**Background**
We are an integrator. We fit driverless transport to one customer's site at a time, and most sites need containers and fixtures moved between machines that stand close together. We need a low-profile electric transfer cart: a flat deck that finds its own way, without rails or floor tape. Our technicians maintain it, so wear parts and electrics should be ordinary catalogue items.

**Goals**
- Carry 300 kg on a deck of at least 600 × 900 mm, no higher than 310 mm.
- Drive forwards, backwards and sideways into a bay, and turn on the spot within a 1.4 m circle.
- Reach 0.8 m/s laden, and start at 0.5 m/s² on a 3% slope.
- Run 8 hours on a charge, and refill within 2 hours.

**Constraints**
- Overall size without the pendant at most 1,200 × 850 mm; empty mass at most 180 kg.
- Floors up to 5 mm out of plane under the cart, with 5 mm sills.
- Indoors, 5 to 40 °C, IP20, 48 V.
- People are detected on all sides to ISO 3691-4, with its 200 mm lying and 70 mm standing test pieces. From 0.8 m/s the cart stops within 0.5 m of detection. Emergency stops at both ends.
- It charges from our dock: two spring contacts, 72 mm apart and 95 mm above the floor, facing a long side. They give 48 V and 30 A and press with up to 50 N each. Our hand pendant has a GX16 plug.
- 60 carts a year, at a works cost of at most €15,000 each.
- The maker is a sheet-metal and machine shop. Its mills take work up to 500 mm, and it can't cast polyurethane.

## Design

**What the route asks of the wheels**

By its volumes and the bought parts' weights, the empty cart comes to about 165 kg. I work the wheels and drives at 163 kg, which is less than 1% short when laden: 463 kg, or 4,540 N. A 3% slope takes 136 N, a start at 0.5 m/s² 232 N, and rolling at 1.5% 68 N. That is 436 N in all.

The hardest blow comes from a sill. A 100 mm castor under 1,100 N needs 1,100 × 21.8 / 45 = 530 N to climb 5 mm.

**Two steered wheels on one diagonal**

Two fixed drive wheels at mid-length would be cheapest. They can spin the cart but not move it sideways into a bay. Four steered drives can, but need eight motors and gearboxes, which works against the cost aim. Mecanum wheels need all four to grip alike, which a floor 5 mm out of plane doesn't give.

I put two steered drive wheels on one diagonal and two sprung castors on the other. Four motors then give every motion in the brief. The other diagonal's corners are free for two laser scanners.

**Keeping four wheels on a bad floor**

Each drive wheel hangs in a rocker, a 12 mm 6061 plate that pivots 190 mm from the steering axis. A coil halfway along gives 61 / 4 = 15 N/mm at the wheel. A floor 5 mm out of plane asks 2.5 mm of each drive wheel; the coil alone allows 3.2 mm.

So soft a spring would sink under 300 kg. A polyurethane buffer therefore sits 2 mm clear of the rocker and 117 mm from its pivot. Laden, it closes and with the coil gives about 340 N/mm at the wheel. Each drive wheel then bears 1,170 N and each castor 1,100 N.

At the full 3° of rise the buffer is squeezed 4.1 mm: 4.1 × 850 = 3.5 kN. It pushes on a long beam 152 mm beyond the bulkhead. With the coil's 1.2 kN, 130 mm out, that is at most 690 N m on a section modulus of 4,860 mm³, or 142 MPa against a yield of 235, with no help counted from the deck. A deck boss pierces the tube 60 mm inside the bulkhead; there the walls alone keep 2,780 mm³ and would reach 248 MPa, over the yield, if the moment were still as high there. How much the boss's welds must carry has to be worked out and tested.

The pivot pin is square C45 bar with ground journals in composite bushes. Two screws draw it up into forked lugs, so the frame needs no boring after welding. It wouldn't fit on the 500 mm mills; the rocker, the largest milled piece, is 316 mm long and does.

**The drive in the wheel**

The 436 N come to 436 × 0.075 / 2 = 16 N m a wheel. A 400 W servo motor through a 25:1 right-angle gearbox gives 28 N m rated and 80 N m peak; the gearbox takes 40 and 100. At 3,000 rpm the 150 mm wheel runs at 0.94 m/s.

The gearbox reaches into a hollow spindle. Two 70 × 90 × 10 ball bearings on that spindle carry the wheel under its tread, so the gearbox shaft carries only torque. A keyed hub cap takes the torque to the rim. Spindle, rim, cap and leg are C45, turned or milled.

The tread is TPU, moulded on the primed rim in a turned ring mould, because the shop can't cast polyurethane. The brief asks for catalogue wear parts, which the tread, the steering gears, the charging plates and the earthing strap aren't: would the buyer accept exchange wheels, and the rest as made spares? This stays open.

The motor lies beside the wheel and sweeps 147 mm from the steering axis. The end of the cart is only 105 mm away, so the skirt has an opening there. Left open, the motor would swing up to 42 mm out of the cart's end and pass the opening's edges at about 5 mm, with only the scanners to protect a hand.

So a removable guard of 2 mm sheet, on four screws, closes each opening down to the skirt's lower edge. It stands out 54 mm and stays at least 5 mm clear of the motor as this steers and rises. Its lid lies 3 mm over the highest point of the pinion's cover. Its ends slope at 45°, which leaves a hand room at the stop button.

**Steering without slip rings**

Scrubbing a standing, laden wheel takes about 0.7 × 1,170 N × 17 mm = 14 N m. A 100 W motor through 40:1 and a pinion of 20 teeth, which walks round a fixed ring gear of 96, makes 192:1 in all: 53 N m rated, 130 peak, 93° a second. At peak the tooth force is 130 / 0.096 = 1,350 N. The pinion is case-hardened 16MnCr5, the ring heat-treated 42CrMo4. A bolted crossed roller bearing, 55 × 120 × 15, takes load and tilt in one piece.

Sideways travel needs 90°; the stops stand at ±125°. So the four motor cables can rise through the bearing on the steering axis and twist in a free loop of 630 mm: 125 / 0.63 = 198° a metre. Their cable is rated for a full turn a metre.

**Seeing all round under a low deck**

A scanner on a mast would take deck space. Instead, each 270° scanner stands out over its rounded corner, and its beams pass through an open waist between skirt and deck. The plane lies at 198 mm, 8 mm over the ledge and 32 mm under the deck's rim. At the field's edge, 3° off the face, a beam is clear of the body after 14.85 / sin 3° = 284 mm. Shim rings under the seat level it.

Light bars lie in the same waist. Polycarbonate grows more than aluminium, about 0.33 mm at each end of a long bar for 25 °C, so silicone holds the diffuser and its end caps are glued to it alone.

**Frame and skin for 60 a year**

Sixty carts don't pay for press tools or castings. Floor, bulkheads, skirt and waist are laser-cut S235 of 2 to 5 mm, rolled or bent where needed; the beams are sawn 40 × 40 × 3 tube. All are welded together. The deck is 5 mm steel with a rubber mat, on eight M8 screws. Small covers are printed in PA12, which needs no mould.

**Power, charging and stops**

The 24 V units take 147 W and rolling laden 86 W. A 48 V, 50 Ah pack, used to 80%, lasts 1,920 / 233 = 8.2 hours. Two copper plates in a phenolic block meet the dock. They stay dead until a contactor closes.

A scanner trip slows the cart by its motors at 1.8 m/s², then closes the brakes. An emergency stop closes them at once: 1.3 × 25 / 0.075 = 433 N a wheel.

Motors, gearboxes, brakes, bearings, castors, scanners, battery and electrics are bought. A board of our own could feed the computer and work the lights, but the brief asks for catalogue electrics. So a bought CAN input and output module with fuses does it, an open board of 130 × 90 mm. This only switches 24 V and can't drive a speaker, so a 22 mm panel sounder gives the warning.

**Assembly and service**

The frame is welded and painted, then gets its lights and panel fittings. Each drive unit is built on the bench, lifted into its lugs from below and held by two pin screws and a rebound nut. Castors, wheel guards, two wired trays, battery, scanners and deck follow. No cable crosses the battery, so it lifts out after the deck, one strap and its own plugs. A wheel comes off after its guard, its cap and one circlip, because the inner bearing rings slide on the spindle.

**Check against the brief**

- Payload 300 kg: wheels, castors and drives are sized for it with the load near the middle; the deck plate and off-centre loads are to be tested.
- Deck: met, 680 × 1,000 mm at 280 mm, against 600 × 900 and 310.
- Size: met, 743 mm over the scanners and 1,108 mm over the wheel guards, of 850 and 1,200.
- Sideways travel, and turning within 1.4 m: met, 1,246 mm over the scanners.
- Mass: about 165 kg against 180; to be weighed.
- Speed and start on the slope: met, 0.94 m/s against 0.8, and 16 N m of 28.
- Eight hours: 8.2 by the sum, which leaves out starts, slopes and steering; to be tested. An aged battery will fall short. The pack must be larger; how much has to be worked out against its bay and the two-hour refill.
- Refill: 40 Ah / 30 A = 1.3 hours of 2, or 1.5 with the 24 V units on. The taper near full charge has to be added, for the larger pack too.
- Uneven floor: met, 2.5 of 3.2 mm empty. Laden, 2.5 / (1/340 + 1/190) = 305 N shift, and every wheel keeps 795 N or more.
- Sills: 530 N need a friction of 0.23 at the drive wheels; to be tested.
- Stopping: 0.18 m of braking plus 0.12 m for an assumed reaction of 0.15 s: 0.30 of 0.5 m. To be tested, because braking unloads the trailing wheel, which needs a friction of about 0.5 or more; how high a load may stand has to be worked out.
- Detection: missed where the floor is 5 mm out of plane, else to be tested. Empty, the plane meets the lying test piece only 2 mm below its top, where it is 40 mm wide. The plane must come down with the scanner seats and the ledge within 284 mm of them; how far has to be worked out. Over the rockers, which rise to 2 mm below it, the ledge must stay. The wheel guards' lids, at 179 mm, let the plane down by 11 mm if it is to pass 8 mm over them; for more, they must change too. The standing piece reaches through the plane; that the scanner resolves its 70 mm, and is rated to performance level d, has to be confirmed. Lower things, such as an empty pallet, aren't seen, and there is no bumper: whether the routes need one is to be asked of the buyer.
- Emergency stops: met, one at each end.
- 48 V: met. IP20 and 5 to 40 °C: to be tested.
- Dock and pendant: met, plates at 72 mm pitch and 95 mm height, and a GX16 socket. Laden, the plates sink by 5 mm, but they are 44 mm high. The dock's 100 N need a friction of 0.08 at the empty cart's drive wheels.
- Cost: not costed; parts and labour have to be priced against the €15,000. Two steered drives instead of four, laser-cut sheet and printed covers serve it.

One weak spot remains: the scanners overhang the corners without a knock guard, which must be added under the scan plane.

**Open points**

The model that follows doesn't have three changes yet, and they hold up its release: the lower scan plane, the larger pack and the knock guards.

design.py (build123d, millimetres) builds the pieces and their assembly, and ends with product, the parts list, where each made piece names the folder of its shop programs. Its other words: bodies: what moves as one, the first standing still; joins: how the copies of a body hold; joints: a tree, each at 0 in the pose drawn; stops: copies that meet at the end of a range; couples: gears, screws, belts and cables; rolls: how it runs on the floor; springs: their two ends; cables: drawn only; order: each copy with the way it comes from, and how far; show: about six seconds of the product at work; along: threaded on before the wire is fixed; bends: pressed aside as the other moves; carries: the load of its use; yearly: how many are made in a year; spec: the ratings, loads, sizes and flows of such a product; drives: what moves each axis; tools: tool points with their payload. Part 1 of 4:

FILE: design.py
"""Low-profile electric transfer cart: two steered drive wheels on one diagonal, two castors and two scanners on the other."""

import math
from functools import cache

from build123d import *


# Threads and fits. ISO metric: pitch, and the clearance hole of ISO 273
PITCH = {3: 0.5, 4: 0.7, 5: 0.8, 6: 1, 8: 1.25, 10: 1.5}
CLEAR = {3: 3.4, 4: 4.5, 5: 5.5, 6: 6.6, 8: 9, 10: 11}
CORE = {3: 2.5, 4: 3.3, 5: 4.2, 6: 5, 8: 6.8, 10: 8.5}
HEAD = {3: 5.5, 4: 7, 5: 8.5, 6: 10, 8: 13, 10: 16}
HEX_KEY = {3: 2.5, 4: 3, 5: 4, 6: 5, 8: 6, 10: 8}
COUNTERSINK, M5_SEAT, M6_SEAT = 2.24, 9.5, 11
DOWEL, DOWEL_L, DOWEL_HOLE, LEAD_IN, SLIP, PRESS = 6, 16, 12, 0.5, 0.04, 0.02
BLOCK_THREAD, LEG_THREAD, RIM_THREAD = 16, 20, 12
WEDGE = {5: (5.4, 9, 1.8), 8: (8.7, 13.5, 2)}  # pairs of wedge lock washers

# Body. Frame, running gear, scanners and lights repeat at the rear, half a turn about the middle.
WIDTH, LENGTH, HEIGHT, CORNER = 680, 1000, 280, 70
SKIRT_LOW, SKIRT_TOP, SKIRT_T = 30, 190, 3
LEDGE_W = 40
WAIST_IN, WAIST_T = 30, 2
WAIST_TOP = 266  # behind the deck's rim
SCAN_Z = 198  # the scan plane runs through the open waist, in front of the light bars and below the 200 mm lying test piece of ISO 3691-4
RIM_LOW, RIM_T, DECK_Z, DECK_T = 230, 3, 270, 5
RIM_GAP = 30  # degrees of the corner left open to each side of a scanner
MAT_IN, MAT_T, STUD_H, STUD_L, STUD_W, STUD_PITCH = 2, 3.5, 1.5, 30, 9, 34
MAT_HOLE, DECK_HOLE = 22, 12  # at each deck screw; the wide hole leaves a land under its countersink
OPENING_X, OPENING_TOP = 55, 174
OPENING_TURN = 8  # degrees that the wheel opening runs on into the corner
WHEEL_GUARD_OUT, WHEEL_GUARD_T, WHEEL_GUARD_HALF, WHEEL_GUARD_TOP, WHEEL_GUARD_EDGE = 54, 2, 62, 177, 11  # clear of the drive unit as it steers and rises, and under the scan plane
WHEEL_GUARD_X, WHEEL_GUARD_TURN, WHEEL_GUARD_FOOT, WHEEL_GUARD_ZS = 45, 16, 8, (50, 155)  # x of the left foot's screws; degrees that the right foot lies round the corner; half a foot's width
STEP_X, STEP_W, STEP_TOP = 187, 80, 185
BAY_X, BAY_Y, BAY_BEVEL, BAY_LOW = 232, 370, 43, 161
CORNER_X, CORNER_Y = WIDTH / 2 - CORNER, LENGTH / 2 - CORNER

# Welded frame
FLOOR_T, FLOOR_Y, BULKHEAD_T, BULKHEAD_TOP = 5, 170, 5, 268
FLOOR_TOP = SKIRT_LOW + FLOOR_T
GROMMET_X, GROMMET_Z, GROMMET_HOLE = 125, 200, 40
TUBE, TUBE_WALL, TUBE_R = 40, 3, 4
BEAM_X, BEAM_SHORT, BEAM_LONG, CROSS_Y = 225, 385, 455, 255
BEAM_LOW = DECK_Z - TUBE
BOSS_D, BOSS_L, BOSS_THREAD, BOSS_SUNK, BOSS_YS = 20, 43, 18, 0.5, (-322, -110, 110, 322)
BOSS_HOLE, VENT = BOSS_D + 0.2, 5
SEAT_T, CASTOR_SEAT_X, CASTOR_SEAT_Y = 8, 165, 305
SPRING_SEAT_Z, SPRING_SEAT_W, SPRING_SEAT_L, SPRING_POCKET = 236, 70, 56, 4
SPRING_POCKET_D, ROD_SLOT = 41, (27, 12)
LUG_X, LUG_T, LUG_TOP, LUG_FOOT = 55, 15, 152, 10
FORK_PLAY, FORK_CHEEK, FORK_LEAD, FORK_RELIEF = 0.3, 8, 3, 4
STRAP_X, STRAP_Z, STRAP_W, STRAP_T = -60, 60, 25, 3
STRAP_BEND, STRAP_TRAIL, STRAP_PRELOAD = 24, 50, 15  # the strap trails under the floor plate; the last is in degrees

# Sprung castors
CASTOR_Y, CASTOR_H, CASTOR_TRAIL, CASTOR_CROWN = 360, 140, 30, 116
CASTOR_PLATE, CASTOR_HOLES = (100, 85, 6), (80, 60)
CASTOR_D, CASTOR_TYRE, CASTOR_BLADE, CASTOR_AXLE, CASTOR_RACE = 100, 25, 14, 15, 68
CASTOR_HINGE, CASTOR_EYE, CASTOR_PIN, CASTOR_SWING = (-36, 30), 22, 12, 7  # the arm's hinge, and its swing in degrees: 8 mm at the wheel
CASTOR_SPRING, CASTOR_SPRING_AT, CASTOR_GUIDE = (12.5, 25, 37.1), (-26, 92), 28.8  # die spring ISO 10243 25 x 38, 219 N/mm: 190 N/mm at the wheel
CASTOR_CHEEK, CASTOR_HORN = (14, 19), (-14, 105)

# Steered drive unit: x and y from its steering axis, z from the floor
STEER_X, STEER_Y = 167, 395
STEER_RANGE, ROCK_RANGE = 125, 3
WHEEL_D, WHEEL_W, TREAD_T, TREAD_R = 150, 50, 8, 3
AXLE_Z = WHEEL_D / 2
ROCKER_LOW, ROCKER_T, ROCKER_W, ROCKER_NOSE, ROCKER_R = 158, 12, 206, 98, 10
ROCKER_TOP = ROCKER_LOW + ROCKER_T
MODULE, GEAR_TEETH, PINION_TEETH, BACKLASH = 2, 96, 20, 0.15
GEAR_LOW, GEAR_FACE = 146, 11
MOTOR_X, MOTOR_Z, MOTOR_SQ, MOTOR_L = 67, 70, 60, 83
STEERER_X, STEERER_Z, STEERER_SQ, STEERER_L, STEERER_Y = 68, 123, 40, 100, -2

# Rocker pivot
PIVOT_Y, PIVOT_Z, PIN_D, PIN_SQ, PIN_PLAY = 190, 112, 20, 30, 0.2
BUSH_OD, BUSH_FLANGE, BUSH_WALL, BUSH_L, BUSH_LEAD = 23, 30, 1.5, 21.5, 0.6  # flanged composite bush 20 x 23 x 21.5
BLOCK_X, BLOCK_T, BLOCK_W, BLOCK_SCREWS = 80, 20, 56, 34
PIN_SHOULDER, PIN_END = BLOCK_X - BUSH_WALL - PIN_PLAY, BLOCK_X + BLOCK_T + 2
ROCKER_NOTCH = (146, 55, 8)  # width, depth and corner of the notch that lets the rocker rise past the lugs

# Suspension. The empty cart stands on its castors, and a coil, 61 N/mm and 915 N as fitted, presses each drive wheel down: 15 N/mm at the wheel.
# The buffer, 850 N/mm, is set clear of the rocker, so that the wheel first rises 3.2 mm on its coil alone: all four wheels bear on a floor that is 7 mm out of plane.
# Under a payload the rocker closes on the buffer, which carries and damps it: 340 N/mm at the wheel. The last 5 mm of the rocker's rise are for a blow from a sill.
# Each drive wheel bears 610 N empty and 1170 N under 300 kg, each castor 190 N and 1100 N; the deck sinks 4.8 mm.
SPRING_Y, SPRING_OD, SPRING_WIRE, SPRING_COILS, SPRING_FREE = 95, 40, 6, 5.5, 82
CUP_T, CUP_GUIDE, ROD_L, REBOUND_GAP = 3, (27, 8), 103, 5.6
SPRING_LOW = ROCKER_TOP + CUP_T
SPRING_FITTED = SPRING_SEAT_Z + SPRING_POCKET - SPRING_LOW
BUFFER_AT, BUFFER_D, BUFFER_H, BUFFER_STUD = (BEAM_X - STEER_X, STEER_Y + BOSS_YS[0]), 50, 30, 28
BUFFER_BOSS_L, BUFFER_THREAD, BUFFER_GAP = 58, 24, 2

# Steering bearing and gears
SLEW_D, SLEW_OD, SLEW_B, SLEW_PITCH = 55, 120, 15, 85  # crossed roller bearing 55 x 120 x 15
SLEW_PCI, SLEW_PCO, SLEW_SINK, SLEW_POCKET, ROCKER_BORE = 65, 105, 5.4, 1.5, 92
SLEW_LOW = ROCKER_TOP - SLEW_POCKET
GEAR_BORE, GEAR_PCD, GEAR_HUB, GEAR_SINK = 150, 168, 184, 6.5
TABLE_D, TABLE_LOW, TABLE_T, TABLE_NECK, TABLE_PILOT, TABLE_BORE = 146, 145, 12, 76, 4, 44
TABLE_RELIEF, TABLE_SINK, CABLE_SLOT = 7, 11, (32, 58, 8.5)
HOME_X, STOP_PIN, STOP_PIN_L, TABLE_RIM, TABLE_CORNER = -68.5, 8, 18, 126, 4.5
STOP_PIN_AT = (0, -HOME_X)
PINION_LOW, PINION_FACE, PINION_BORE, PINION_RECESS = 145, 12, 13, (22, 4)
SPLINES, SPLINE_D, SPLINE_W, SPLINE_SLOT = 6, 16, 3.5, 3.56  # ISO 14, 6 x 13 x 16; the slots are H11, for a hub that is hardened after broaching
PINION_Y = math.sqrt((MODULE * (GEAR_TEETH + PINION_TEETH) / 2) ** 2 - STEERER_X**2)
STEER_BOX, STEER_RATIO, DRIVE_RATIO = 42, 40, 25
GUARD_WALL, GUARD_GAP, GUARD_PLAY = 3, 1.5, 0.4

# The way of the four motor cables
TROUGH_GAP, TROUGH_T, TROUGH_W, TROUGH_LIP, TROUGH_END, TROUGH_ZS = 3, 4, 24, 7, -16, (114, 137)
APRON = [(-15, 118), (12, 100), (30, 100)]  # x and z along the trough's lower edge, where the cables swing in
TIE, TROUGH_TIES = (4.5, 1.5), {30: (5, 20), 50: (-15, 12)}  # room for a 3.6 mm tie; each tie's angle above the axle, and the x between its two slots
COMB_D, COMB_T, CRADLE_WALL, CRADLE_L = 78, 6, 4, 6
BUNDLE_D, BUNDLE = 15.4, {"drive encoder": (5, -2.6, -3.9), "drive": (7, -3.2, 2.3), "steer": (6, 3.5, 2.6), "steer encoder": (5, 2.7, -3.1)}  # each cable's diameter, and its x and y in the comb
LOOP_R, LOOP_LOW, LOOP_END, BUNDLE_R = 70, 182, -170, 28  # the free loop's radius, where it starts and how far it reaches; the radius of the bundle's fixed bends
LOOP_Z = LOOP_LOW + LOOP_R
HANGER_X, HANGER_T, HANGER_EDGE, EYE_HOLE, EYE_BORE = 30, 3, 17, 25, 19
GLAND_D, GLAND_FLATS, GLAND_H, GLAND_THREAD, GLAND_NUT = 25, 30, 30, 9, (32, 6)  # cable gland M25 x 1.5

# Wheel leg and hub, along the wheel's axis
LEG_X, LEG_T, LEG_THIN, LEG_R, LEG_STEP = 27, 20, 9.5, 52, 106
LEG_ARM, LEG_ARM_LOW, LEG_FILLET = 114, 101, 10
FLUTE, FLUTE_LOW = (10, 0.6), 125  # lets the heads of the turntable's screws past
LEG_SCREW_Y, LEG_DOWEL_Y = 34, 14
ARM_HOLES, ARM_DOWELS = ([(y, z) for y in ys for z in (111, 135)] for ys in ((72, 104), (88,)))
ARM_SINK, ARM_DOWEL_L, EDGE_THREAD = 5, 28, 8
HUB_BEARING, BEARING_GAP = (70, 90, 10), 14  # ball bearing 61814
BEARING_END = BEARING_GAP / 2 + HUB_BEARING[2]
SPINDLE_SEAT, SEAT_RELIEF = HUB_BEARING[0] - 0.02, (69.4, 2)  # ground to 70 g6: the inner rings stand still under their load, and slide on
SPACER_COLLAR, SPACER_PLAY = 8, 1  # the inner spacer's collar lies in the outer spacer, which holds it within 0.6 of the axis until the spindle comes
SPINDLE_END, SPINDLE_BORE, SPINDLE_SHOULDER, SPINDLE_PILOT = -24, 61, 75, (68, 3)
FLANGE_X, FLANGE_D, FLANGE_PCD, FLANGE_ANGLES = 20, 104, 92, (25, 155, 205, 335)
HUB_GROOVE, HUB_CLIP_T = (67, 2.65), 2.5
BOX_PILOT, BOX_PCD, BOX_SHAFT, SHAFT_HOLE = (40, 3), 52, 20, 24
RIM_D, RIM_KEY = WHEEL_D - 2 * TREAD_T, (1.5, 30)  # height and width of the knurled band that keys the tread
RIM_LIP, CAP_PCD = 85, 112
CAP_D, CAP_T, CAP_BOSS, CAP_END, CAP_PLAY = 128, 6, 38, -49, 0.1
KEY_X, KEY_L, KEY_SUNK = -36.5, 22, 3.5
MOTOR_PCD, STEERER_PCD, COVER_SCREWS, ENCODER_SCREWS = 70, 46, (46, 28), 18
BRAKE_D, BRAKE_L, BRAKE_PCD, BRAKE_COVER = 56, 30, 48, 3

# Fittings on the long side: along it from its middle, and up from the floor
SCREEN_AT, SCREEN, SCREEN_GLASS, SCREEN_LCD = (70, 123), (165, 98, 6), (147, 74), (118, 60)
SCREEN_BODY, CLAMP_W, CLAMP_T, CLAMP_SCREWS = (152, 86, 32), 40, 2, 100
SOUNDER_AT = (-85, 123)
GAUGE_AT, GAUGE, GAUGE_LCD = (107, 53), (94, 32, 3), (56, 17)
GAUGE_BODY, GAUGE_PANE, GAUGE_ARM = (86, 24, 22), (60, 20), (1, 19)  # its snap arms are free at the bezel and rooted at the back
SOCKET_AT, SOCKET_D, SOCKET_FLANGE, SOCKET_SCREWS = (12, 55), 16, (26, 2), 19  # GX16 with a square flange
STOP_Z, BUTTON_HOLE = 133, 22.3  # IEC 60947-5-1 panel hole
LIGHT_Z, LIGHT_H, LIGHT_OUT, LIGHT_WALL, LIGHT_CAP = 208, 20, 15, 2, 2
LIGHT_LONG, LIGHT_SHORT = 630, 415
CARRIER_T, LIGHT_SCREW_PITCH, LIGHT_LEAD, LEAD_HOLE = 6, 140, 18, 6
LIGHT_BOND, LIGHT_END_GAP = 0.5, 1  # the silicone on each edge of the carrier, and the dry gap at each end: the diffuser and its caps move with the temperature
SCANNER_OUT, SCANNER_Z, SCANNER_BASE, SCANNER_WINDOW, SCANNER_CAP = 78, 167, (70, 66, 25), (58, 40), (62, 22)  # its axis is in line with the faces of both light bars
SCANNER_SEAT_T, SCANNER_SEAT_SCREWS = 5, [(-322, -386), (-248, -482), (-246, -418)]
SEAT_TONGUE_R = 4
SEAT_SPACER = 12  # a pack of shim rings on each spacer levels the scan plane to the ledges, within 0.2 degrees
SCANNER_SCREWS, SCANNER_PLUG, SCANNER_PLUG_D, SCANNER_BACK = 44, (-50, 33), 15, (37, 47)

# Fittings on the far long side
ISOLATOR_AT, RESET_AT, RELEASE_AT, INLET_AT, ANTENNA_AT, CHARGE_AT = (110, 140), (48, 160), (4, 160), (-56, 160), (-120, 162), (-60, 95)
CHARGE_BLOCK, CHARGE_SCREWS, CHARGE_WINDOW = (170, 70, 12), (148, 50), (110, 36)
CONTACT, CONTACT_PITCH, CONTACT_SUNK, CONTACT_POCKET = (56, 44, 5), 72, 4, (56.4, 44.4, 6.2)
CHARGE_SINK, CHARGE_SEAT, CHARGE_SLEEVE, CHARGE_BEVEL = 8, 13, 10, 1
POST_D, POST_FLATS, POST_HEAD, POST_PLAY = 12, 17, 8, 0.1

# Battery and electrics
BATTERY, PAN_T, PAN_H, PAN_PLAY = (210, 290, 215), 2, 25, 1
BATTERY_TOP = FLOOR_TOP + PAN_T + BATTERY[2]
HOLDER_W, HOLDER_T, HOLDER_X, HOLDER_SCREW_X = 40, 3, 135, 125
HOLDER_INSIDE = BATTERY[0] / 2 + PAN_PLAY + PAN_T + 1
PAD, PAD_X, PAD_SQUEEZE = (20, 16.8, 6), 80, 1
HOLDER_TOP = BATTERY_TOP + PAD[2] - PAD_SQUEEZE
TRAY_X, TRAY, TRAY_RISE = 217, (158, 316, 5), 10
TRAY_TOP = FLOOR_TOP + TRAY_RISE + TRAY[2]
TRAY_SCREWS = [(x, y) for x in (195, 288) for y in (-150, 150)]
BOARD_AT, BOARD, BOARD_HOLES, BOARD_RISE = (-217, 98), (130, 90, 1.6), (120, 80), 8
BOARD_TOP = TRAY_TOP + BOARD_RISE + BOARD[2]
BOARD_PLUGS = {"supply": (-40, 33), "computer": (-15, 33), "safety": (10, 33), "sounder": (38, 33), "can in": (-55, 12), "can out": (-55, -12), "front home": (55, -12), "rear home": (55, 12),
               "left light": (-39, -35), "rear light": (-13, -35), "front light": (13, -35), "right light": (39, -35)}
FOOT, FOOT_T, PLUG_W, PLUG_L, PLUG_H = 10, 3, 12, 14, 10
CASES = {  # the place of each copy, the size of the case, and its plugs
    "Computer": ([(-172, -74)], (56, 136, 110), {"scanners": (12, -51), "screen": (-12, -51), "radio": (-12, -17), "inertial": (12, 51), "can": (-12, 17), "supply": (-12, 51)}),
    "Safety controller": ([(-252, -91)], (68, 108, 100), {
        "contactor 1": (22, -45), "contactor 2": (22, -27), "contactor 3": (22, -9), "can in": (22, 9), "output supply": (22, 27), "rear drive": (22, 45),
        "front drive": (0, -45), "front stop": (0, -27), "data": (0, -9), "supply": (0, 9), "brake release": (0, 27), "reset": (0, 45),
        "front scanner": (-22, -45), "charge pilot": (-22, -27), "pendant": (-22, -9), "can out": (-22, 9), "rear scanner": (-22, 27), "rear stop": (-22, 45)}),
    "Radio": ([(-255, 12)], (40, 56, 70), {"data": (0, -15), "antenna": (0, 15)}),
    "Inertial sensor": ([(-172, 28)], (30, 24, 20), {"data": (0, 0)}),
    "Servo driver": ([(162, -76), (162, 76)], (40, 124, 100), {"steer": (-9, -48), "steer encoder": (-9, -16), "drive": (-9, 16), "drive encoder": (-9, 48),
                                                             "safety": (9, -50), "can in": (9, -26), "supply": (9, 0), "can out": (9, 26), "24 V": (9, 50)}),
    "Contactor": ([(BEAM_X, -112), (BEAM_X, -42), (BEAM_X, 28)], (44, 44, 60), {"in": (-12, -8), "out": (12, -8), "coil and mirror": (0, 13)}),
    "Precharge resistor": ([(BEAM_X, -77)], (44, 18, 16), {"in": (-12, 0), "out": (12, 0)}),
    "Fuse holder": ([(BEAM_X, 114)], (44, 60, 30), {"in": (0, 18), "out": (0, -18), "socket plus": (-15, -4)}),
    "Converter": ([(276, -80)], (36, 110, 75), {"in": (0, 42), "rear driver": (0, 21), "front driver": (0, 0), "board": (0, -21), "safety": (0, -42)}),
    "Fuse block": ([(276, 62)], (34, 120, 40), {"converter": (9, -48), "plus out": (-9, -48), "socket minus": (9, -24), "switched": (-9, -24), "charge minus": (9, 0), "front driver": (-9, 0),
                                                "charge plus": (9, 24), "rear driver": (-9, 24), "plus in": (9, 48), "minus in": (-9, 48)}),
}
UNDER_BEAM = ("Contactor", "Precharge resistor", "Fuse holder")  # their feet lie across, so that a driver reaches the screws past the beam
BATTERY_PLUGS = {"plus": (1, 132, 180), "minus": (1, 110, 180), "can": (1, 45, 180), "gauge": (-1, -60, 180)}

ADD, CUT = Mode.ADD, Mode.SUBTRACT
UP, DOWN = (Align.CENTER, Align.CENTER, Align.MIN), (Align.CENTER, Align.CENTER, Align.MAX)
SIDE = Plane((-WIDTH / 2, 0, 0), x_dir=(0, -1, 0), z_dir=(-1, 0, 0))
END = Plane.XZ.offset(LENGTH / 2)
SCANNER = Location((-CORNER_X, -CORNER_Y, SCANNER_Z), (0, 0, -45)) * Pos(0, -SCANNER_OUT, 0)
WHEEL_GUARD_FEET = [END.location * Pos(WHEEL_GUARD_X, 0), Location((CORNER_X, -CORNER_Y, 0), (0, 0, WHEEL_GUARD_TURN)) * Plane.XZ.offset(CORNER).location]
WHEEL_GUARD_HOLES = [foot * Pos(0, z) for foot in WHEEL_GUARD_FEET for z in WHEEL_GUARD_ZS]


def polar(radius, angles):
    return [(radius * math.cos(math.radians(a)), radius * math.sin(math.radians(a))) for a in angles]


def grid(across, along, at=(0, 0)):
    return [(at[0] + i * across / 2, at[1] + j * along / 2) for i in (-1, 1) for j in (-1, 1)]


SLEW_OUTER = polar(SLEW_PCO / 2, range(0, 360, 45))
SLEW_INNER, COMB_SCREWS = polar(SLEW_PCI / 2, (45, 90, 135, 180, 225, 315)), polar(SLEW_PCI / 2, (0, 270))
GEAR_SCREWS, GEAR_DOWELS = polar(GEAR_PCD / 2, range(20, 360, 60)), polar(GEAR_PCD / 2, (170, 350))
BLOCK_MID, LEG_MID = BLOCK_X + BLOCK_T / 2, LEG_X + LEG_T / 2
PIN_SCREW_XS = [s * (LUG_X + LUG_T / 2) for s in (1, -1)]
BLOCK_HOLES = [(s * BLOCK_MID, PIVOT_Y + e * BLOCK_SCREWS / 2) for s in (1, -1) for e in (-1, 1)]
BLOCK_DOWELS = [(s * BLOCK_MID, PIVOT_Y) for s in (1, -1)]
LEG_SCREWS, LEG_DOWELS = ([(LEG_MID, s * y) for s in (-1, 1)] for y in (LEG_SCREW_Y, LEG_DOWEL_Y))
FLANGE_SCREWS, BOX_SCREWS, CAP_SCREWS = polar(FLANGE_PCD / 2, FLANGE_ANGLES), polar(BOX_PCD / 2, range(45, 360, 90)), polar(CAP_PCD / 2, range(0, 360, 45))
MOTOR_SCREWS, STEERER_SCREWS, BRAKE_SCREWS = polar(MOTOR_PCD / 2, range(45, 360, 90)), polar(STEERER_PCD / 2, (45, 225)), polar(BRAKE_PCD / 2, (90, 210, 330))
CASTOR_SCREWS = grid(*CASTOR_HOLES, (-BEAM_X, -CASTOR_Y))
DECK_SCREWS = [(s * BEAM_X, y) for s in (-1, 1) for y in BOSS_YS]
FLOOR_SCREWS = [(s * x, y) for s in (-1, 1) for x, y in TRAY_SCREWS]
SCANNER_HOLES = [tuple((SCANNER * Pos(*p)).position)[:2] for p in grid(SCANNER_SCREWS, SCANNER_SCREWS)]
SCANNER_PLUG_Z, SCANNER_LEAD_Z, BAY_HOLE_X, BAY_HOLE = 214, 210, -298, 12
BAY_LEAD = 20  # the scanner's lead turns this far to each side of the bay's wall
SEAT_SHIM = SCANNER_Z - SCANNER_SEAT_T - SEAT_SPACER - CASTOR_H - SEAT_T
CONTACTS = [(s * CONTACT_PITCH / 2, 0) for s in (-1, 1)]
HOLDER_SCREWS = [(s * HOLDER_SCREW_X, 0) for s in (-1, 1)]
BOARD_HOLE_PLACES = grid(*BOARD_HOLES)
BOARD_POSTS = [(BOARD_AT[0] + x, BOARD_AT[1] + y) for x, y in BOARD_HOLE_PLACES]


def foot_holes(name):
    wide, long, _ = CASES[name][1]
    return [(s * (wide + FOOT) / 2, 0) if name in UNDER_BEAM else (0, s * (long + FOOT) / 2) for s in (-1, 1)]


def feet(name):
    """The screw holes in the feet of every copy of a cased unit."""
    return [(x + u, y + v) for x, y in CASES[name][0] for u, v in foot_holes(name)]


SIGNAL_FEET, POWER_FEET = ([p for name in CASES for p in feet(name) if s * p[0] > 0] for s in (-1, 1))


def light_screws(length):
    count = round(length / LIGHT_SCREW_PITCH - 0.25)
    return [(k - (count - 1) / 2) * LIGHT_SCREW_PITCH for k in range(count)]


# Features that many pieces share

def rod(d, low, high, places=((0, 0),), mode=ADD):
    with Locations(*[(x, y, low) for x, y in places]):
        Cylinder(d / 2, high - low, align=UP, mode=mode)


def slab(xs, ys, zs, mode=ADD):
    with Locations((min(xs), min(ys), min(zs))):
        Box(*(abs(b - a) for a, b in (xs, ys, zs)), align=Align.MIN, mode=mode)


def tapped(d, depth, places):
    """Blind tapped holes, down the z axis of each place, drilled three pitches deeper."""
    with Locations(*places):
        Cylinder(d / 2, depth, align=DOWN, mode=CUT)
        Cylinder(CORE[d] / 2, depth + 3 * PITCH[d], align=DOWN, mode=CUT)


def countersunk(d, depth, places):
    """Holes for ISO 10642 screws, down the z axis of each place."""
    with Locations(*places):
        Cylinder(CLEAR[d] / 2, depth, align=DOWN, mode=CUT)
        Cone(CLEAR[d] / 2, COUNTERSINK * d / 2, (COUNTERSINK * d - CLEAR[d]) / 2, align=DOWN, mode=CUT)


def on_top(points, z):
    return [Pos(x, y, z) for x, y in points]


def from_below(points, z):
    return [Location((x, y, z), (180, 0, 0)) for x, y in points]


def chamfered(corners):
    """The (radius, z) points of a round piece, from (diameter, z) corners; a third size chamfers that corner."""
    points = []
    for k, (d, z, *bevel) in enumerate(corners):
        here = Vector(d / 2, z)
        sides = [Vector(c[0] / 2, c[1]) for c in (corners[k - 1], corners[(k + 1) % len(corners)])]
        points += [here + (s - here).normalized() * bevel[0] for s in sides] if bevel else [here]
    return points


def section(corners):
    with BuildSketch(Plane.XZ) as half:
        with BuildLine():
            Polyline(*chamfered(corners), close=True)
        make_face()
    return half.sketch


def sleeve(inside, outside, low, high, bevel=0.3):
    return [(inside, low, bevel), (outside, low, bevel), (outside, high, bevel), (inside, high, bevel)]


def plan(inset):
    """The body's outline, drawn in by inset."""
    with BuildSketch() as outline:
        RectangleRounded(WIDTH - 2 * inset, LENGTH - 2 * inset, CORNER - inset)
    return outline.sketch


def area(*points):
    with BuildSketch() as region:
        with BuildLine():
            Polyline(*points, close=True)
        make_face()
    return region.sketch if region.sketch.face().normal_at().Z > 0 else Sketch([-region.sketch.face()])


def between_bays():
    """The left side and the rear, from one scanner bay to the other."""
    return area((-WIDTH, WAIST_T - BAY_Y), (0, WAIST_T - BAY_Y), (0, 0), (BAY_X - WAIST_T, 0), (BAY_X - WAIST_T, LENGTH), (-WIDTH, LENGTH))


def bent_strip(points, thickness, radius):
    """A strip that lies left of the line through points, with the same inside radius at each bend."""
    line = [Vector(*p) for p in points]
    ways = [(b - a).normalized() for a, b in zip(line, line[1:])]
    lefts = [Vector(-w.Y, w.X) for w in ways]
    mitres = [lefts[0], *((a + b) / (1 + a.dot(b)) for a, b in zip(lefts, lefts[1:])), lefts[-1]]
    back = [p + m * thickness for p, m in zip(line, mitres)]
    with BuildSketch() as strip:
        add(area(*line, *back[::-1]))
        for k in range(1, len(line) - 1):
            inner, outer = (back[k], line[k]) if ways[k - 1].cross(ways[k]).Z > 0 else (line[k], back[k])
            fillet(strip.vertices().sort_by_distance(inner)[0], radius)
            fillet(strip.vertices().sort_by_distance(outer)[0], radius + thickness)
    return strip.sketch


def teeth(count):
    """Involute teeth of 20 degrees, the first on +x."""
    pitch = MODULE * count / 2
    base, tip, root = pitch * math.cos(math.radians(20)), pitch + MODULE, pitch - 1.25 * MODULE
    involute = lambda r: math.tan(math.acos(base / r)) - math.acos(base / r)
    half = lambda r: math.degrees((math.pi * MODULE - 2 * BACKLASH) / (4 * pitch) + involute(pitch) - involute(max(r, base)))
    start = max(base, root)
    radii = [start + (tip - start) * k / 4 for k in range(5)]
    at = lambda r, angle: polar(r, [angle])[0]
    step = 360 / count
    with BuildLine() as tooth:
        for s in (-1, 1):
            Spline(*[at(r, s * half(r)) for r in radii])
            if root < base:
                Line(at(root, s * half(root)), at(base, s * half(root)))
        ThreePointArc(at(tip, -half(tip)), at(tip, 0), at(tip, half(tip)))
        ThreePointArc(at(root, half(root)), at(root, step / 2), at(root, step - half(root)))
    return Face(Wire([edge.rotate(Axis.Z, k * step) for k in range(count) for edge in tooth.edges()]))


# Frame

def make_floor_plate():
    with BuildPart() as plate:
        Box(WIDTH - 2 * SKIRT_T, 2 * FLOOR_Y, FLOOR_T, align=UP)
        rod(5, 0, FLOOR_T, FLOOR_SCREWS + HOLDER_SCREWS, CUT)
    return plate.part


def make_bulkhead():
    wide, shoulder = WIDTH / 2 - SKIRT_T, SKIRT_TOP - SKIRT_T
    neck = WIDTH / 2 - LEDGE_W - 0.5
    with BuildPart() as wall:
        with BuildSketch():
            add(area((-wide, FLOOR_TOP), (wide, FLOOR_TOP), (wide, shoulder), (neck, shoulder), (neck, BULKHEAD_TOP), (-neck, BULKHEAD_TOP), (-neck, shoulder), (-wide, shoulder)))
            with Locations((-BEAM_X, BEAM_LOW), (BEAM_X, BEAM_LOW)):
                Rectangle(TUBE + 1, TUBE, align=(Align.CENTER, Align.MIN), mode=CUT)
            with Locations((-GROMMET_X, GROMMET_Z), (GROMMET_X, GROMMET_Z)):
                Circle(GROMMET_HOLE / 2, mode=CUT)
        extrude(amount=BULKHEAD_T)
        rod(5, 0, BULKHEAD_T, [(STRAP_X, STRAP_Z)], CUT)
    return wall.part


def square_tube(plane, length):
    with BuildPart() as tube:
        with BuildSketch(plane):
            RectangleRounded(TUBE, TUBE, TUBE_R)
            RectangleRounded(TUBE - 2 * TUBE_WALL, TUBE - 2 * TUBE_WALL, TUBE_R - TUBE_WALL, mode=CUT)
        extrude(amount=length)
    return tube.part


def make_long_beam():
    with BuildPart() as beam:
        add(square_tube(Plane.XZ.offset(-BEAM_LONG), BEAM_LONG + BEAM_SHORT))
        rod(BOSS_HOLE, -TUBE / 2, TUBE / 2, [(0, y) for y in BOSS_YS], CUT)
        rod(VENT, -TUBE / 2, 0, mode=CUT)  # vents the welded tube
    return beam.part


def make_cross_beam():
    with BuildPart() as beam:
        add(square_tube(Plane.YZ.offset(TUBE / 2 - BEAM_X), 2 * BEAM_X - TUBE))
        rod(VENT, -TUBE / 2, 0, mode=CUT)  # vents the welded tube
    return beam.part


def make_beam_cap():
    with BuildPart() as cap:
        with BuildSketch():
            RectangleRounded(TUBE - 2, TUBE - 2, TUBE_R - 1)
        extrude(amount=TUBE_WALL)
    return cap.part


def make_castor_post():
    with BuildPart() as post:
        add(square_tube(Plane.XY, BEAM_LOW - CASTOR_H - SEAT_T))
    return post.part


DECK_BOSS, BUFFER_BOSS = ([(0, -length), (BOSS_D, -length, LEAD_IN), (BOSS_D, 0, LEAD_IN), (0, 0)] for length in (BOSS_L, BUFFER_BOSS_L))


def make_deck_boss():  # for lifting, M8 eye bolts DIN 580 take the place of the four outer deck screws
    with BuildPart() as boss:
        revolve(section(DECK_BOSS), Axis.Z)
        tapped(8, BOSS_THREAD, [Pos()])
    return boss.part


def make_buffer_boss():
    with BuildPart() as boss:
        revolve(section(BUFFER_BOSS), Axis.Z)
        tapped(8, BOSS_THREAD, [Pos()])
        tapped(10, BUFFER_THREAD, from_below([(0, 0)], -BUFFER_BOSS_L))
    return boss.part


def make_castor_seat():
    with BuildPart() as seat:
        with BuildSketch():
            add(plan(SKIRT_T))
            with Locations((-CASTOR_SEAT_X, -CASTOR_SEAT_Y)):
                Rectangle(WIDTH, LENGTH, align=Align.MAX, mode=Mode.INTERSECT)
        extrude(amount=SEAT_T)
        rod(8, 0, SEAT_T, CASTOR_SCREWS, CUT)
        rod(5, 0, SEAT_T, SCANNER_SEAT_SCREWS, CUT)
        rod(10, 0, SEAT_T, [(-BEAM_X, -CASTOR_Y)], CUT)  # vents the post
    return seat.part


def make_spring_seat():
    right, back = BEAM_X - TUBE / 2 - STEER_X, STEER_Y - SPRING_Y - CROSS_Y - TUBE / 2
    with BuildPart() as seat:
        slab((right - SPRING_SEAT_W, right), (back - SPRING_SEAT_L, back), (0, SEAT_T))
        with BuildSketch():
            SlotOverall(*ROD_SLOT, rotation=90)
        extrude(amount=SEAT_T, mode=CUT)
        rod(SPRING_POCKET_D, 0, SPRING_POCKET, mode=CUT)
    return seat.part


def make_cable_hanger():
    """Welded round the front and underside of a cross beam. The service loop turns freely in the eye of its arm, and ends in the gland under the beam."""
    face, nose, top, arm = -CROSS_Y - TUBE / 2, -STEER_Y - HANGER_EDGE - 2, LOOP_Z + HANGER_EDGE, LOOP_Z - HANGER_EDGE
    back, low = TUBE / 2 - CROSS_Y, GROMMET_Z - TUBE / 2
    corners = [(nose, top), (nose, arm), (face - TUBE, arm), (face - 5, GROMMET_Z), (face - 5, low), (back, low)]
    with BuildPart() as hanger:
        with BuildSketch() as outline:
            add(area(*corners, (back, BEAM_LOW), (face, BEAM_LOW), (face, top)))
            fillet([outline.vertices().sort_by_distance(p)[0] for p in corners], 8)
        extrude(amount=HANGER_T)
        rod(EYE_HOLE, 0, HANGER_T, [(-STEER_Y, LOOP_Z)], CUT)
        rod(GLAND_D + 0.2, 0, HANGER_T, [(-CROSS_Y, GROMMET_Z)], CUT)
    return hanger.part


def lug_outline():
    """A rib on the bulkhead, with a fork that opens downward for the square of the pivot pin."""
    back, low, top = STEER_Y - PIVOT_Y - FLOOR_Y, FLOOR_TOP - PIVOT_Z, LUG_TOP - PIVOT_Z
    seat, gap = PIN_SQ / 2, PIN_SQ / 2 + FORK_PLAY
    with BuildSketch() as outline:
        add(area((back, low), (back, top), (-gap - FORK_CHEEK, top), (-gap - FORK_CHEEK, 0), (-gap, 0), (-gap, seat), (gap, seat), (gap, -seat), (back - LUG_FOOT, low)))
        chamfer(outline.vertices().sort_by_distance((-gap, 0))[0], FORK_LEAD)
        with Locations((-gap, seat), (gap, seat)):
            Circle(FORK_RELIEF / 2, mode=CUT)
    return outline.sketch


def make_pivot_lug():
    with BuildPart() as lug:
        extrude(lug_outline(), LUG_T)
        with Locations(Location((0, 0, LUG_T / 2), (-90, 0, 0))):
            rod(8, PIN_SQ / 2, LUG_TOP - PIVOT_Z, mode=CUT)
    return lug.part


# Skin

def skirt_half():
    """Half the skirt, from the middle of one wheel opening to the other, with its scanner notch and stop button hole."""
    front, rear = (-LENGTH / 2, -CORNER_Y), (CORNER_Y, LENGTH / 2)
    with BuildPart() as skirt:
        with BuildSketch(Plane.XY.offset(SKIRT_LOW)):
            add(plan(0))
            add(plan(SKIRT_T), mode=CUT)
            add(area((-WIDTH, -LENGTH), (STEP_X, -LENGTH), (STEP_X, 0), (-STEP_X, 0), (-STEP_X, LENGTH), (-WIDTH, LENGTH)), mode=Mode.INTERSECT)
        extrude(amount=SKIRT_TOP - SKIRT_LOW)
        slab((OPENING_X, STEP_X), front, (SKIRT_LOW, OPENING_TOP), CUT)
        slab((STEP_X - STEP_W / 2, STEP_X), front, (SKIRT_LOW, STEP_TOP), CUT)
        slab((-STEP_X - STEP_W / 2, -STEP_X), rear, (SKIRT_LOW, STEP_TOP), CUT)
        (dx, dy), = polar(2 * CORNER, [90 + OPENING_TURN])
        extrude(area((-CORNER_X, CORNER_Y), (0, CORNER_Y), (0, CORNER_Y + dy), (dx - CORNER_X, CORNER_Y + dy)), OPENING_TOP, mode=CUT)
        slab((-WIDTH, -BAY_X), (-LENGTH, -BAY_Y), (BAY_LOW, SKIRT_TOP), CUT)
        with Locations(END):
            rod(BUTTON_HOLE, -SKIRT_T, 0, [(0, STOP_Z)], CUT)
        with Locations(*WHEEL_GUARD_HOLES[:2], *(Rot(0, 0, 180) * hole for hole in WHEEL_GUARD_HOLES[2:])):
            rod(4, -SKIRT_T - 1, 0, mode=CUT)
    return skirt.part


SKIRT_SCREWS = grid(SOCKET_SCREWS, SOCKET_SCREWS, SOCKET_AT)


def make_screen_skirt():
    with BuildPart() as skirt:
        add(skirt_half())
        with BuildSketch(SIDE):
            for at, size in ((SCREEN_AT, SCREEN_BODY), (GAUGE_AT, GAUGE_BODY)):
                with Locations(at):
                    Rectangle(size[0] + 0.6, size[1] + 0.6)
            for places, d in (([SOUNDER_AT], BUTTON_HOLE), ([SOCKET_AT], SOCKET_D + 0.2), (SKIRT_SCREWS, 3)):
                with Locations(*places):
                    Circle(d / 2)
        extrude(amount=-SKIRT_T, mode=CUT)
    return skirt.part


def make_charge_skirt():
    with BuildPart() as skirt:
        add(skirt_half())
        with BuildSketch(SIDE):
            with Locations(CHARGE_AT):
                RectangleRounded(*CHARGE_WINDOW, 8)
            for places, d in (([ISOLATOR_AT, RESET_AT, RELEASE_AT, INLET_AT], BUTTON_HOLE), ([ANTENNA_AT], SOCKET_D + 0.2), (grid(*CHARGE_SCREWS, CHARGE_AT), CLEAR[6])):
                with Locations(*places):
                    Circle(d / 2)
        extrude(amount=-SKIRT_T, mode=CUT)
    return skirt.part


def make_ledge():
    with BuildPart() as ledge:
        with BuildSketch():
            add(plan(SKIRT_T))
            add(plan(LEDGE_W), mode=CUT)
            add(between_bays(), mode=Mode.INTERSECT)
        extrude(amount=SKIRT_T)
    return ledge.part


LONG_LIGHT = SIDE.location * Pos(0, LIGHT_Z, -WAIST_IN)
SHORT_LIGHT = Rot(0, 0, 180) * END.location * Pos(0, LIGHT_Z, -WAIST_IN)


def make_waist_wall():
    with BuildPart() as wall:
        with BuildSketch(Plane.XY.offset(SKIRT_TOP)):
            add(plan(WAIST_IN))
            add(plan(WAIST_IN + WAIST_T), mode=CUT)
            add(between_bays(), mode=Mode.INTERSECT)
        extrude(amount=WAIST_TOP - SKIRT_TOP)
        for place, length in ((LONG_LIGHT, LIGHT_LONG), (SHORT_LIGHT, LIGHT_SHORT)):
            with Locations(place):
                rod(CLEAR[4], -WAIST_T, 0, [(x, 0) for x in light_screws(length)], CUT)
                rod(10, -WAIST_T, 0, [(LIGHT_LEAD - length / 2, 0)], CUT)
    return wall.part


def make_bay_wall():
    with BuildPart() as wall:
        with BuildSketch(Plane.XY.offset(CASTOR_H + SEAT_T)):
            add(bent_strip([(SKIRT_T - WIDTH / 2, -BAY_Y), (-BAY_X - BAY_BEVEL, -BAY_Y), (-BAY_X, -BAY_Y - BAY_BEVEL), (-BAY_X, SKIRT_T - LENGTH / 2)], WAIST_T, WAIST_T))
        extrude(amount=WAIST_TOP - CASTOR_H - SEAT_T)
        slab((-WIDTH, WAIST_IN - WIDTH / 2), (-LENGTH, 0), (SKIRT_TOP, WAIST_TOP), CUT)
        slab((-WIDTH, 0), (-LENGTH, WAIST_IN - LENGTH / 2), (SKIRT_TOP, WAIST_TOP), CUT)
        with Locations(Plane.XZ.offset(BAY_Y)):  # for the scanner's lead
            rod(BAY_HOLE, -WAIST_T, 0, [(BAY_HOLE_X, SCANNER_LEAD_Z)], CUT)
    return wall.part


def make_deck_plate():
    with BuildPart() as deck:
        extrude(plan(0), DECK_T)
        countersunk(8, DECK_T, on_top(DECK_SCREWS, DECK_T))
        rod(DECK_HOLE, 0, DECK_T, DECK_SCREWS, CUT)
    return deck.part


def make_deck_rim():
    (ax, ay), (bx, by) = polar(2 * CORNER, (225 - RIM_GAP, 45 + RIM_GAP))
    with BuildPart() as rim:
        with BuildSketch():
            add(plan(0))
            add(plan(RIM_T), mode=CUT)
            add(area((-CORNER_X, -CORNER_Y), (CORNER_X, CORNER_Y), (CORNER_X + bx, CORNER_Y + by), (-WIDTH, LENGTH), (ax - CORNER_X, ay - CORNER_Y)), mode=Mode.INTERSECT)
        extrude(amount=DECK_Z - RIM_LOW)
    return rim.part


def mat_studs():
    """Where the mat's raised bars stand: crosswise in turn, clear of the edge and the screw holes."""
    across, along = (int((size - STUD_PITCH) / 2 // STUD_PITCH) for size in (WIDTH, LENGTH))
    places = []
    for i in range(-across, across + 1):
        for j in range(-along, along + 1):
            x, y = i * STUD_PITCH, j * STUD_PITCH
            inside = math.hypot(max(abs(x) - CORNER_X, 0), max(abs(y) - CORNER_Y, 0)) < CORNER - MAT_IN - STUD_L / 2
            if inside and all(math.dist((x, y), p) > (STUD_L + MAT_HOLE) / 2 for p in DECK_SCREWS):
                places.append(Location((x, y, 0), (0, 0, 45 if (i + j) % 2 else -45)))
    return places


def make_mat():
    with BuildSketch() as bar:
        with BuildLine():
            for s in (-1, 1):
                ThreePointArc((-STUD_L / 2, s), (0, s * STUD_W / 2), (STUD_L / 2, s))
                Line((s * STUD_L / 2, -1), (s * STUD_L / 2, 1))
        make_face()
    with BuildPart() as mat:
        extrude(plan(MAT_IN), MAT_T)
        rod(MAT_HOLE, 0, MAT_T, DECK_SCREWS, CUT)
        stud = Pos(0, 0, MAT_T) * Solid.extrude(bar.face(), (0, 0, STUD_H))
        add([place * stud for place in mat_studs()], clean=False)
    return mat.part


def make_scanner_seat():
    """Fills the bay; a tongue as large as the scanner's foot carries it out over the skirt's corner."""
    x, y = -BAY_X - 2, -BAY_Y - 2
    foot, (wide, deep, _) = SCANNER * Pos(0, 0, -SCANNER_Z), SCANNER_BASE
    with BuildPart() as seat:
        with BuildSketch() as outline:
            add(plan(0))
            add(area((-WIDTH, y), (x - BAY_BEVEL + 1, y), (x, y - BAY_BEVEL + 1), (x, -LENGTH), (-WIDTH, -LENGTH)), mode=Mode.INTERSECT)
            with Locations(foot):
                RectangleRounded(wide, deep, SEAT_TONGUE_R)
            fillet([outline.vertices().sort_by_distance((foot * Pos(s * wide / 2, 0)).position)[0] for s in (-1, 1)], SEAT_TONGUE_R)
        extrude(amount=SCANNER_SEAT_T)
        rod(CLEAR[5], 0, SCANNER_SEAT_T, SCANNER_SEAT_SCREWS, CUT)
        rod(CLEAR[4], 0, SCANNER_SEAT_T, SCANNER_HOLES, CUT)
    return seat.part


def make_wheel_guard():
    """Stands round the sweep of the drive unit; its right foot lies flat against the skirt's corner."""
    left, right = ([tuple((foot * Pos(s * WHEEL_GUARD_FOOT, 0)).position)[:2] for s in (1, -1)] for foot in WHEEL_GUARD_FEET)
    front = WHEEL_GUARD_T - WHEEL_GUARD_OUT - LENGTH / 2
    with BuildPart() as guard:
        with BuildSketch(Plane.XY.offset(SKIRT_LOW)):
            add(bent_strip([*right, (STEER_X + WHEEL_GUARD_HALF, front), (STEER_X - WHEEL_GUARD_HALF, front), *left], WHEEL_GUARD_T, WHEEL_GUARD_T))
        extrude(amount=WHEEL_GUARD_TOP - SKIRT_LOW)
        with Locations(*WHEEL_GUARD_HOLES):
            rod(CLEAR[4], 0, WHEEL_GUARD_T, mode=CUT)
    return guard.part


def make_wheel_guard_lid():
    """Its upturned edge covers the step in the wheel opening."""
    back, reach = -LENGTH / 2, WHEEL_GUARD_OUT - WHEEL_GUARD_T / 2
    near, far = WHEEL_GUARD_HALF + reach, WHEEL_GUARD_HALF
    with BuildPart() as lid:
        with BuildSketch(Plane.YZ):
            add(bent_strip([(back - reach, 0), (back, 0), (back, WHEEL_GUARD_EDGE)], WHEEL_GUARD_T, WHEEL_GUARD_T))
        extrude(amount=WIDTH)
        extrude(area((STEER_X - near, back), (STEER_X - far, back - reach), (STEER_X + far, back - reach), (STEER_X + near, back)), WHEEL_GUARD_EDGE, mode=Mode.INTERSECT)
    return lid.part


# Light bars: each lies along x, with its back on z = 0

LIGHT_INSIDE = LIGHT_H - 2 * LIGHT_WALL
CARRIER_W, CARRIER_END = LIGHT_INSIDE - 2 * LIGHT_BOND, LIGHT_CAP + LIGHT_END_GAP


def light_carrier(length):  # stock flat bar
    with BuildPart() as carrier:
        Box(length - 2 * CARRIER_END, CARRIER_W, CARRIER_T, align=UP)
        rod(4, 0, CARRIER_T, [(x, 0) for x in light_screws(length)], CUT)
        rod(LEAD_HOLE, 0, CARRIER_T, [(LIGHT_LEAD - length / 2, 0)], CUT)
    return carrier.part


def diffuser(length):
    """Stock channel, its lit face on z = 0."""
    with BuildPart() as cover:
        Box(length - 2 * LIGHT_CAP, LIGHT_H, LIGHT_OUT, align=UP)
        slab((-length, length), (-LIGHT_INSIDE / 2, LIGHT_INSIDE / 2), (LIGHT_WALL, LIGHT_OUT), CUT)
    return cover.part


def light_bead(length):
    """The silicone between one edge of the carrier and a leg of the diffuser, as it cures in a jig that centres them."""
    with BuildPart() as bead:
        Box(length - 2 * CARRIER_END, LIGHT_BOND, CARRIER_T, align=UP)
    return bead.part


def make_long_carrier():
    return light_carrier(LIGHT_LONG)


def make_short_carrier():
    return light_carrier(LIGHT_SHORT)


def make_long_diffuser():
    return diffuser(LIGHT_LONG)


def make_short_diffuser():
    return diffuser(LIGHT_SHORT)

def make_light_cap():
    with BuildPart() as cap:
        slab((0, LIGHT_CAP), (-LIGHT_H / 2, LIGHT_H / 2), (0, LIGHT_OUT))
        slab((-5, 0), (0.2 - LIGHT_INSIDE / 2, LIGHT_INSIDE / 2 - 0.2), (CARRIER_T + 0.2, LIGHT_OUT - LIGHT_WALL - 0.2))
        chamfer(cap.edges().group_by(Axis.X)[0], LEAD_IN)
    return cap.part


def led_strip(length):
    with BuildPart() as strip:
        slab((LIGHT_LEAD - 5 - length / 2, length / 2 - 10), (-6, 6), (0, 1))
        with Locations((6, 0, 1)), GridLocations(33, 0, int((length - 50) // 33) + 1, 1):
            Box(5, 5, 1.6, align=UP)
    return strip.part


# Fittings: each has the skirt's outer face on z = 0

def make_screen_clamp():
    x, back = SCREEN_BODY[0] / 2 + 3, -SCREEN_BODY[2]
    with BuildPart() as clamp:
        with BuildSketch(Plane.XZ):
            add(bent_strip([(x, -SKIRT_T), (x, back - 0.1), (-x, back - 0.1), (-x, -SKIRT_T)], CLAMP_T, CLAMP_T))
        extrude(amount=CLAMP_W / 2, both=True)
        rod(CLEAR[4], back - 2 * CLAMP_T, back, [(s * CLAMP_SCREWS / 2, 0) for s in (-1, 1)], CUT)
    return clamp.part


def make_charging_block():
    high = CHARGE_BLOCK[2]
    with BuildPart() as block:
        Box(*CHARGE_BLOCK, align=UP)
        chamfer(block.edges().group_by(Axis.Z)[-1], CHARGE_BEVEL)
        with BuildSketch(Plane.XY.offset(high)):
            with Locations(*CONTACTS):
                RectangleRounded(*CONTACT_POCKET)
        extrude(amount=-CONTACT_SUNK, mode=CUT)
        rod(POST_D + 0.2, 0, high, CONTACTS, CUT)
        with Locations(*on_top(grid(*CHARGE_SCREWS), high)):
            CounterBoreHole(CHARGE_SLEEVE / 2 + 0.1, CHARGE_SEAT / 2, CHARGE_SINK)
    return block.part


def make_contact_plate():
    with BuildPart() as plate:
        with BuildSketch():
            RectangleRounded(*CONTACT[:2], 6)
        extrude(amount=CONTACT[2])
        countersunk(6, CONTACT[2], [Pos(0, 0, CONTACT[2])])
    return plate.part


POST_L = CHARGE_BLOCK[2] - CONTACT_SUNK + POST_PLAY


def make_contact_post():
    """Takes the current from the back of a contact plate to its terminal; it is longer than the block is thick, so the screw clamps only metal."""
    with BuildPart() as post:
        with BuildSketch():
            RegularPolygon(POST_FLATS / 2, 6, major_radius=False)
        extrude(amount=-POST_HEAD)
        revolve(section([(0, 0), (POST_D, 0), (POST_D, POST_L, LEAD_IN), (0, POST_L)]), Axis.Z)
        rod(6, -POST_HEAD, POST_L, mode=CUT)
    return post.part


def make_earthing_strap():
    """Drawn as it trails. Free, its bend is more open, so it presses on the floor and follows a hollow of 10 mm."""
    with BuildPart() as strap:
        with BuildSketch(Plane.YZ):
            add(bent_strip([(STRAP_Z + STRAP_W / 2, STRAP_T), (0, STRAP_T), (0, STRAP_T - STRAP_TRAIL)], STRAP_T, STRAP_BEND))
        extrude(amount=STRAP_W / 2, both=True)
        fillet(strap.edges().filter_by(Axis.Z).group_by(Axis.Y)[-1] + strap.edges().filter_by(Axis.Y).group_by(Axis.Z)[0], 4)
        rod(CLEAR[5], 0, STRAP_T, [(0, STRAP_Z)], CUT)
    return strap.part


# Battery and electrics

def make_battery_pan():
    x, y = (size / 2 + PAN_PLAY for size in BATTERY[:2])
    with BuildPart() as pan:
        for plane, half, reach in ((Plane.XZ, x, y - 3 * PAN_T), (Plane.YZ, y, x - 3 * PAN_T)):
            with BuildSketch(plane):
                add(bent_strip([(half, PAN_H), (half, PAN_T), (-half, PAN_T), (-half, PAN_H)], PAN_T, PAN_T))
            extrude(amount=reach, both=True)
        rod(30, 0, PAN_T, grid(x, y), CUT)  # for plug welds
    return pan.part


def make_battery_holder():
    x, top = HOLDER_INSIDE, HOLDER_TOP - FLOOR_TOP
    with BuildPart() as holder:
        with BuildSketch(Plane.XZ):
            add(bent_strip([(-HOLDER_X, 0), (-x, 0), (-x, top), (x, top), (x, 0), (HOLDER_X, 0)], HOLDER_T, HOLDER_T))
        extrude(amount=HOLDER_W / 2, both=True)
        rod(CLEAR[5], 0, HOLDER_T, HOLDER_SCREWS, CUT)
    return holder.part


def tray(side, holes):
    with BuildPart() as plate:
        with BuildSketch():
            with Locations((side * TRAY_X, 0)):
                RectangleRounded(*TRAY[:2], 5)
        extrude(amount=TRAY[2])
        rod(CLEAR[5], 0, TRAY[2], [(side * x, y) for x, y in TRAY_SCREWS], CUT)
        for d, places in holes.items():
            rod(d, 0, TRAY[2], places, CUT)
    return plate.part


def make_signal_tray():
    return tray(-1, {4: SIGNAL_FEET, 3: BOARD_POSTS})


def make_power_tray():
    return tray(1, {4: POWER_FEET})


def make_io_board():
    with BuildPart() as board:
        Box(*BOARD, align=UP)
        rod(3.2, 0, BOARD[2], BOARD_HOLE_PLACES, CUT)
        with Locations(*on_top(BOARD_PLUGS.values(), BOARD[2])):
            Box(PLUG_W, PLUG_L, 9, align=UP)
    return board.part


# Rocker and steering

def make_rocker():
    tail, (wide, deep, corner) = PIVOT_Y + BLOCK_W / 2, ROCKER_NOTCH
    with BuildPart() as rocker:
        with BuildSketch():
            with Locations((0, -ROCKER_NOSE)):
                RectangleRounded(ROCKER_W, ROCKER_NOSE + tail, ROCKER_R, align=(Align.CENTER, Align.MIN))
            with Locations((0, tail)):
                RectangleRounded(wide, 2 * deep, corner, mode=CUT)
        extrude(amount=ROCKER_T)
        seat, floor = SLEW_OD + SLIP, ROCKER_T - SLEW_POCKET
        revolve(section([(0, 0), (ROCKER_BORE, 0), (ROCKER_BORE, floor), (seat, floor), (seat, ROCKER_T - LEAD_IN), (seat + 2 * LEAD_IN, ROCKER_T), (0, ROCKER_T)]), Axis.Z, mode=CUT)
        for d, places in ((5, SLEW_OUTER), (CLEAR[8], BLOCK_HOLES), (DOWEL + SLIP / 2, GEAR_DOWELS + BLOCK_DOWELS), (10, [(0, SPRING_Y)]), (8, [(HOME_X, 0)]), (STOP_PIN - PRESS, [STOP_PIN_AT])):
            rod(d, 0, ROCKER_T, places, CUT)
        with Locations(*on_top(GEAR_SCREWS, ROCKER_T)):
            CounterBoreHole(CLEAR[6] / 2, M6_SEAT / 2, GEAR_SINK)
    return rocker.part


def make_pivot_block():
    top, seat = ROCKER_LOW - PIVOT_Z, BUSH_OD - PRESS
    with BuildPart() as block:
        with BuildSketch():
            Circle(BLOCK_W / 2)
            Rectangle(BLOCK_W, top, align=(Align.CENTER, Align.MIN))
        extrude(amount=BLOCK_T)
        revolve(section([(0, 0), (seat + 2 * BUSH_WALL, 0), (seat, BUSH_WALL), (seat, BLOCK_T), (0, BLOCK_T)]), Axis.Z, mode=CUT)
        face = Location((0, top, BLOCK_T / 2), (-90, 0, 0))
        tapped(8, BLOCK_THREAD, [face * Pos(s * BLOCK_SCREWS / 2, 0) for s in (-1, 1)])
        with Locations(face):
            rod(DOWEL - PRESS, -DOWEL_HOLE, 0, mode=CUT)
    return block.part


def pivot_pin(d, middle):
    return [(0, -PIN_END), (d, -PIN_END, 1), (d, -PIN_SHOULDER), (middle, -PIN_SHOULDER), (middle, PIN_SHOULDER), (d, PIN_SHOULDER), (d, PIN_END, 1), (0, PIN_END)]


def make_pivot_pin():
    """Square bar with a journal at each end. It goes into the pivot blocks on the bench, and two screws draw it up into the lugs."""
    with BuildPart() as pin:
        revolve(section(pivot_pin(PIN_D - SLIP, PIN_SQ - 2)), Axis.Z)
        Box(PIN_SQ, PIN_SQ, 2 * PIN_SHOULDER)
        with Locations(Plane.XZ):
            rod(CLEAR[8], -PIN_SQ / 2, PIN_SQ / 2, [(0, z) for z in PIN_SCREW_XS], CUT)
    return pin.part


SPRING_CUP = [(10.5, 0), (SPRING_OD, 0, 0.3), (SPRING_OD, CUP_T, 0.3), (CUP_GUIDE[0], CUP_T), (CUP_GUIDE[0], CUP_T + CUP_GUIDE[1], 1), (10.5, CUP_T + CUP_GUIDE[1])]


def make_spring():
    with BuildPart() as spring:
        rod(SPRING_OD, 0, SPRING_FITTED)
        rod(SPRING_OD - 2 * SPRING_WIRE, 0, SPRING_FITTED, mode=CUT)
    return spring.part


def make_spring_cup():
    with BuildPart() as cup:
        revolve(section(SPRING_CUP), Axis.Z)
    return cup.part


GEAR_H = ROCKER_LOW - GEAR_LOW
PINION_ANGLE = math.degrees(math.atan2(PINION_Y, STEERER_X))


def make_ring_gear():
    with BuildPart() as gear:
        extrude(teeth(GEAR_TEETH), GEAR_FACE, dir=(0, 0, 1))
        rod(GEAR_HUB, GEAR_FACE, GEAR_H)
        rod(GEAR_BORE, 0, GEAR_H, mode=CUT)
        chamfer(gear.edges().filter_by(GeomType.CIRCLE).filter_by(lambda e: abs(e.radius - GEAR_BORE / 2) < 0.01), LEAD_IN)
        rod(6, 0, GEAR_H, GEAR_SCREWS, CUT)
        rod(DOWEL - PRESS, 0, GEAR_H, GEAR_DOWELS, CUT)
    return gear.part


def keyway(bore, width, depth, low, high):
    """A DIN 6885 keyway on +x."""
    slab((0, bore / 2 + depth), (-width / 2, width / 2), (low, high), CUT)


CAP_KEYWAY = (6, 2.8)
PINION_SEAT = PINION_FACE - PINION_RECESS[1]


def spline_outline(width, d):
    """The corners of the straight splines, which end inside the pinion's bore."""
    root, half = PINION_BORE / 2 - 1, width / 2
    return [tuple(Vector(p).rotate(Axis.Z, k * 360 / SPLINES))[:2] for k in range(SPLINES) for p in ((root, -half), (d / 2, -half), (d / 2, half), (root, half))]


PINION_SPLINES = spline_outline(SPLINE_SLOT, SPLINE_D + 0.2)


def make_pinion():
    recess, floor, bore = PINION_RECESS[0], PINION_SEAT, PINION_BORE + SLIP / 2
    with BuildPart() as pinion:
        extrude(teeth(PINION_TEETH), PINION_FACE, dir=(0, 0, 1))
        revolve(section([(0, 0), (bore + 2 * LEAD_IN, 0), (bore, LEAD_IN), (bore, floor), (recess, floor), (recess, PINION_FACE), (0, PINION_FACE)]), Axis.Z, mode=CUT)
        extrude(area(*PINION_SPLINES), PINION_SEAT, mode=CUT)
    return pinion.part


GUARD_HOLES = [(y, z) for y, z in ARM_HOLES if z > STEERER_Z]
TROUGH_SCREWS = [Location((LEG_MID, -LEG_R, z), (90, 0, 0)) for z in TROUGH_ZS]
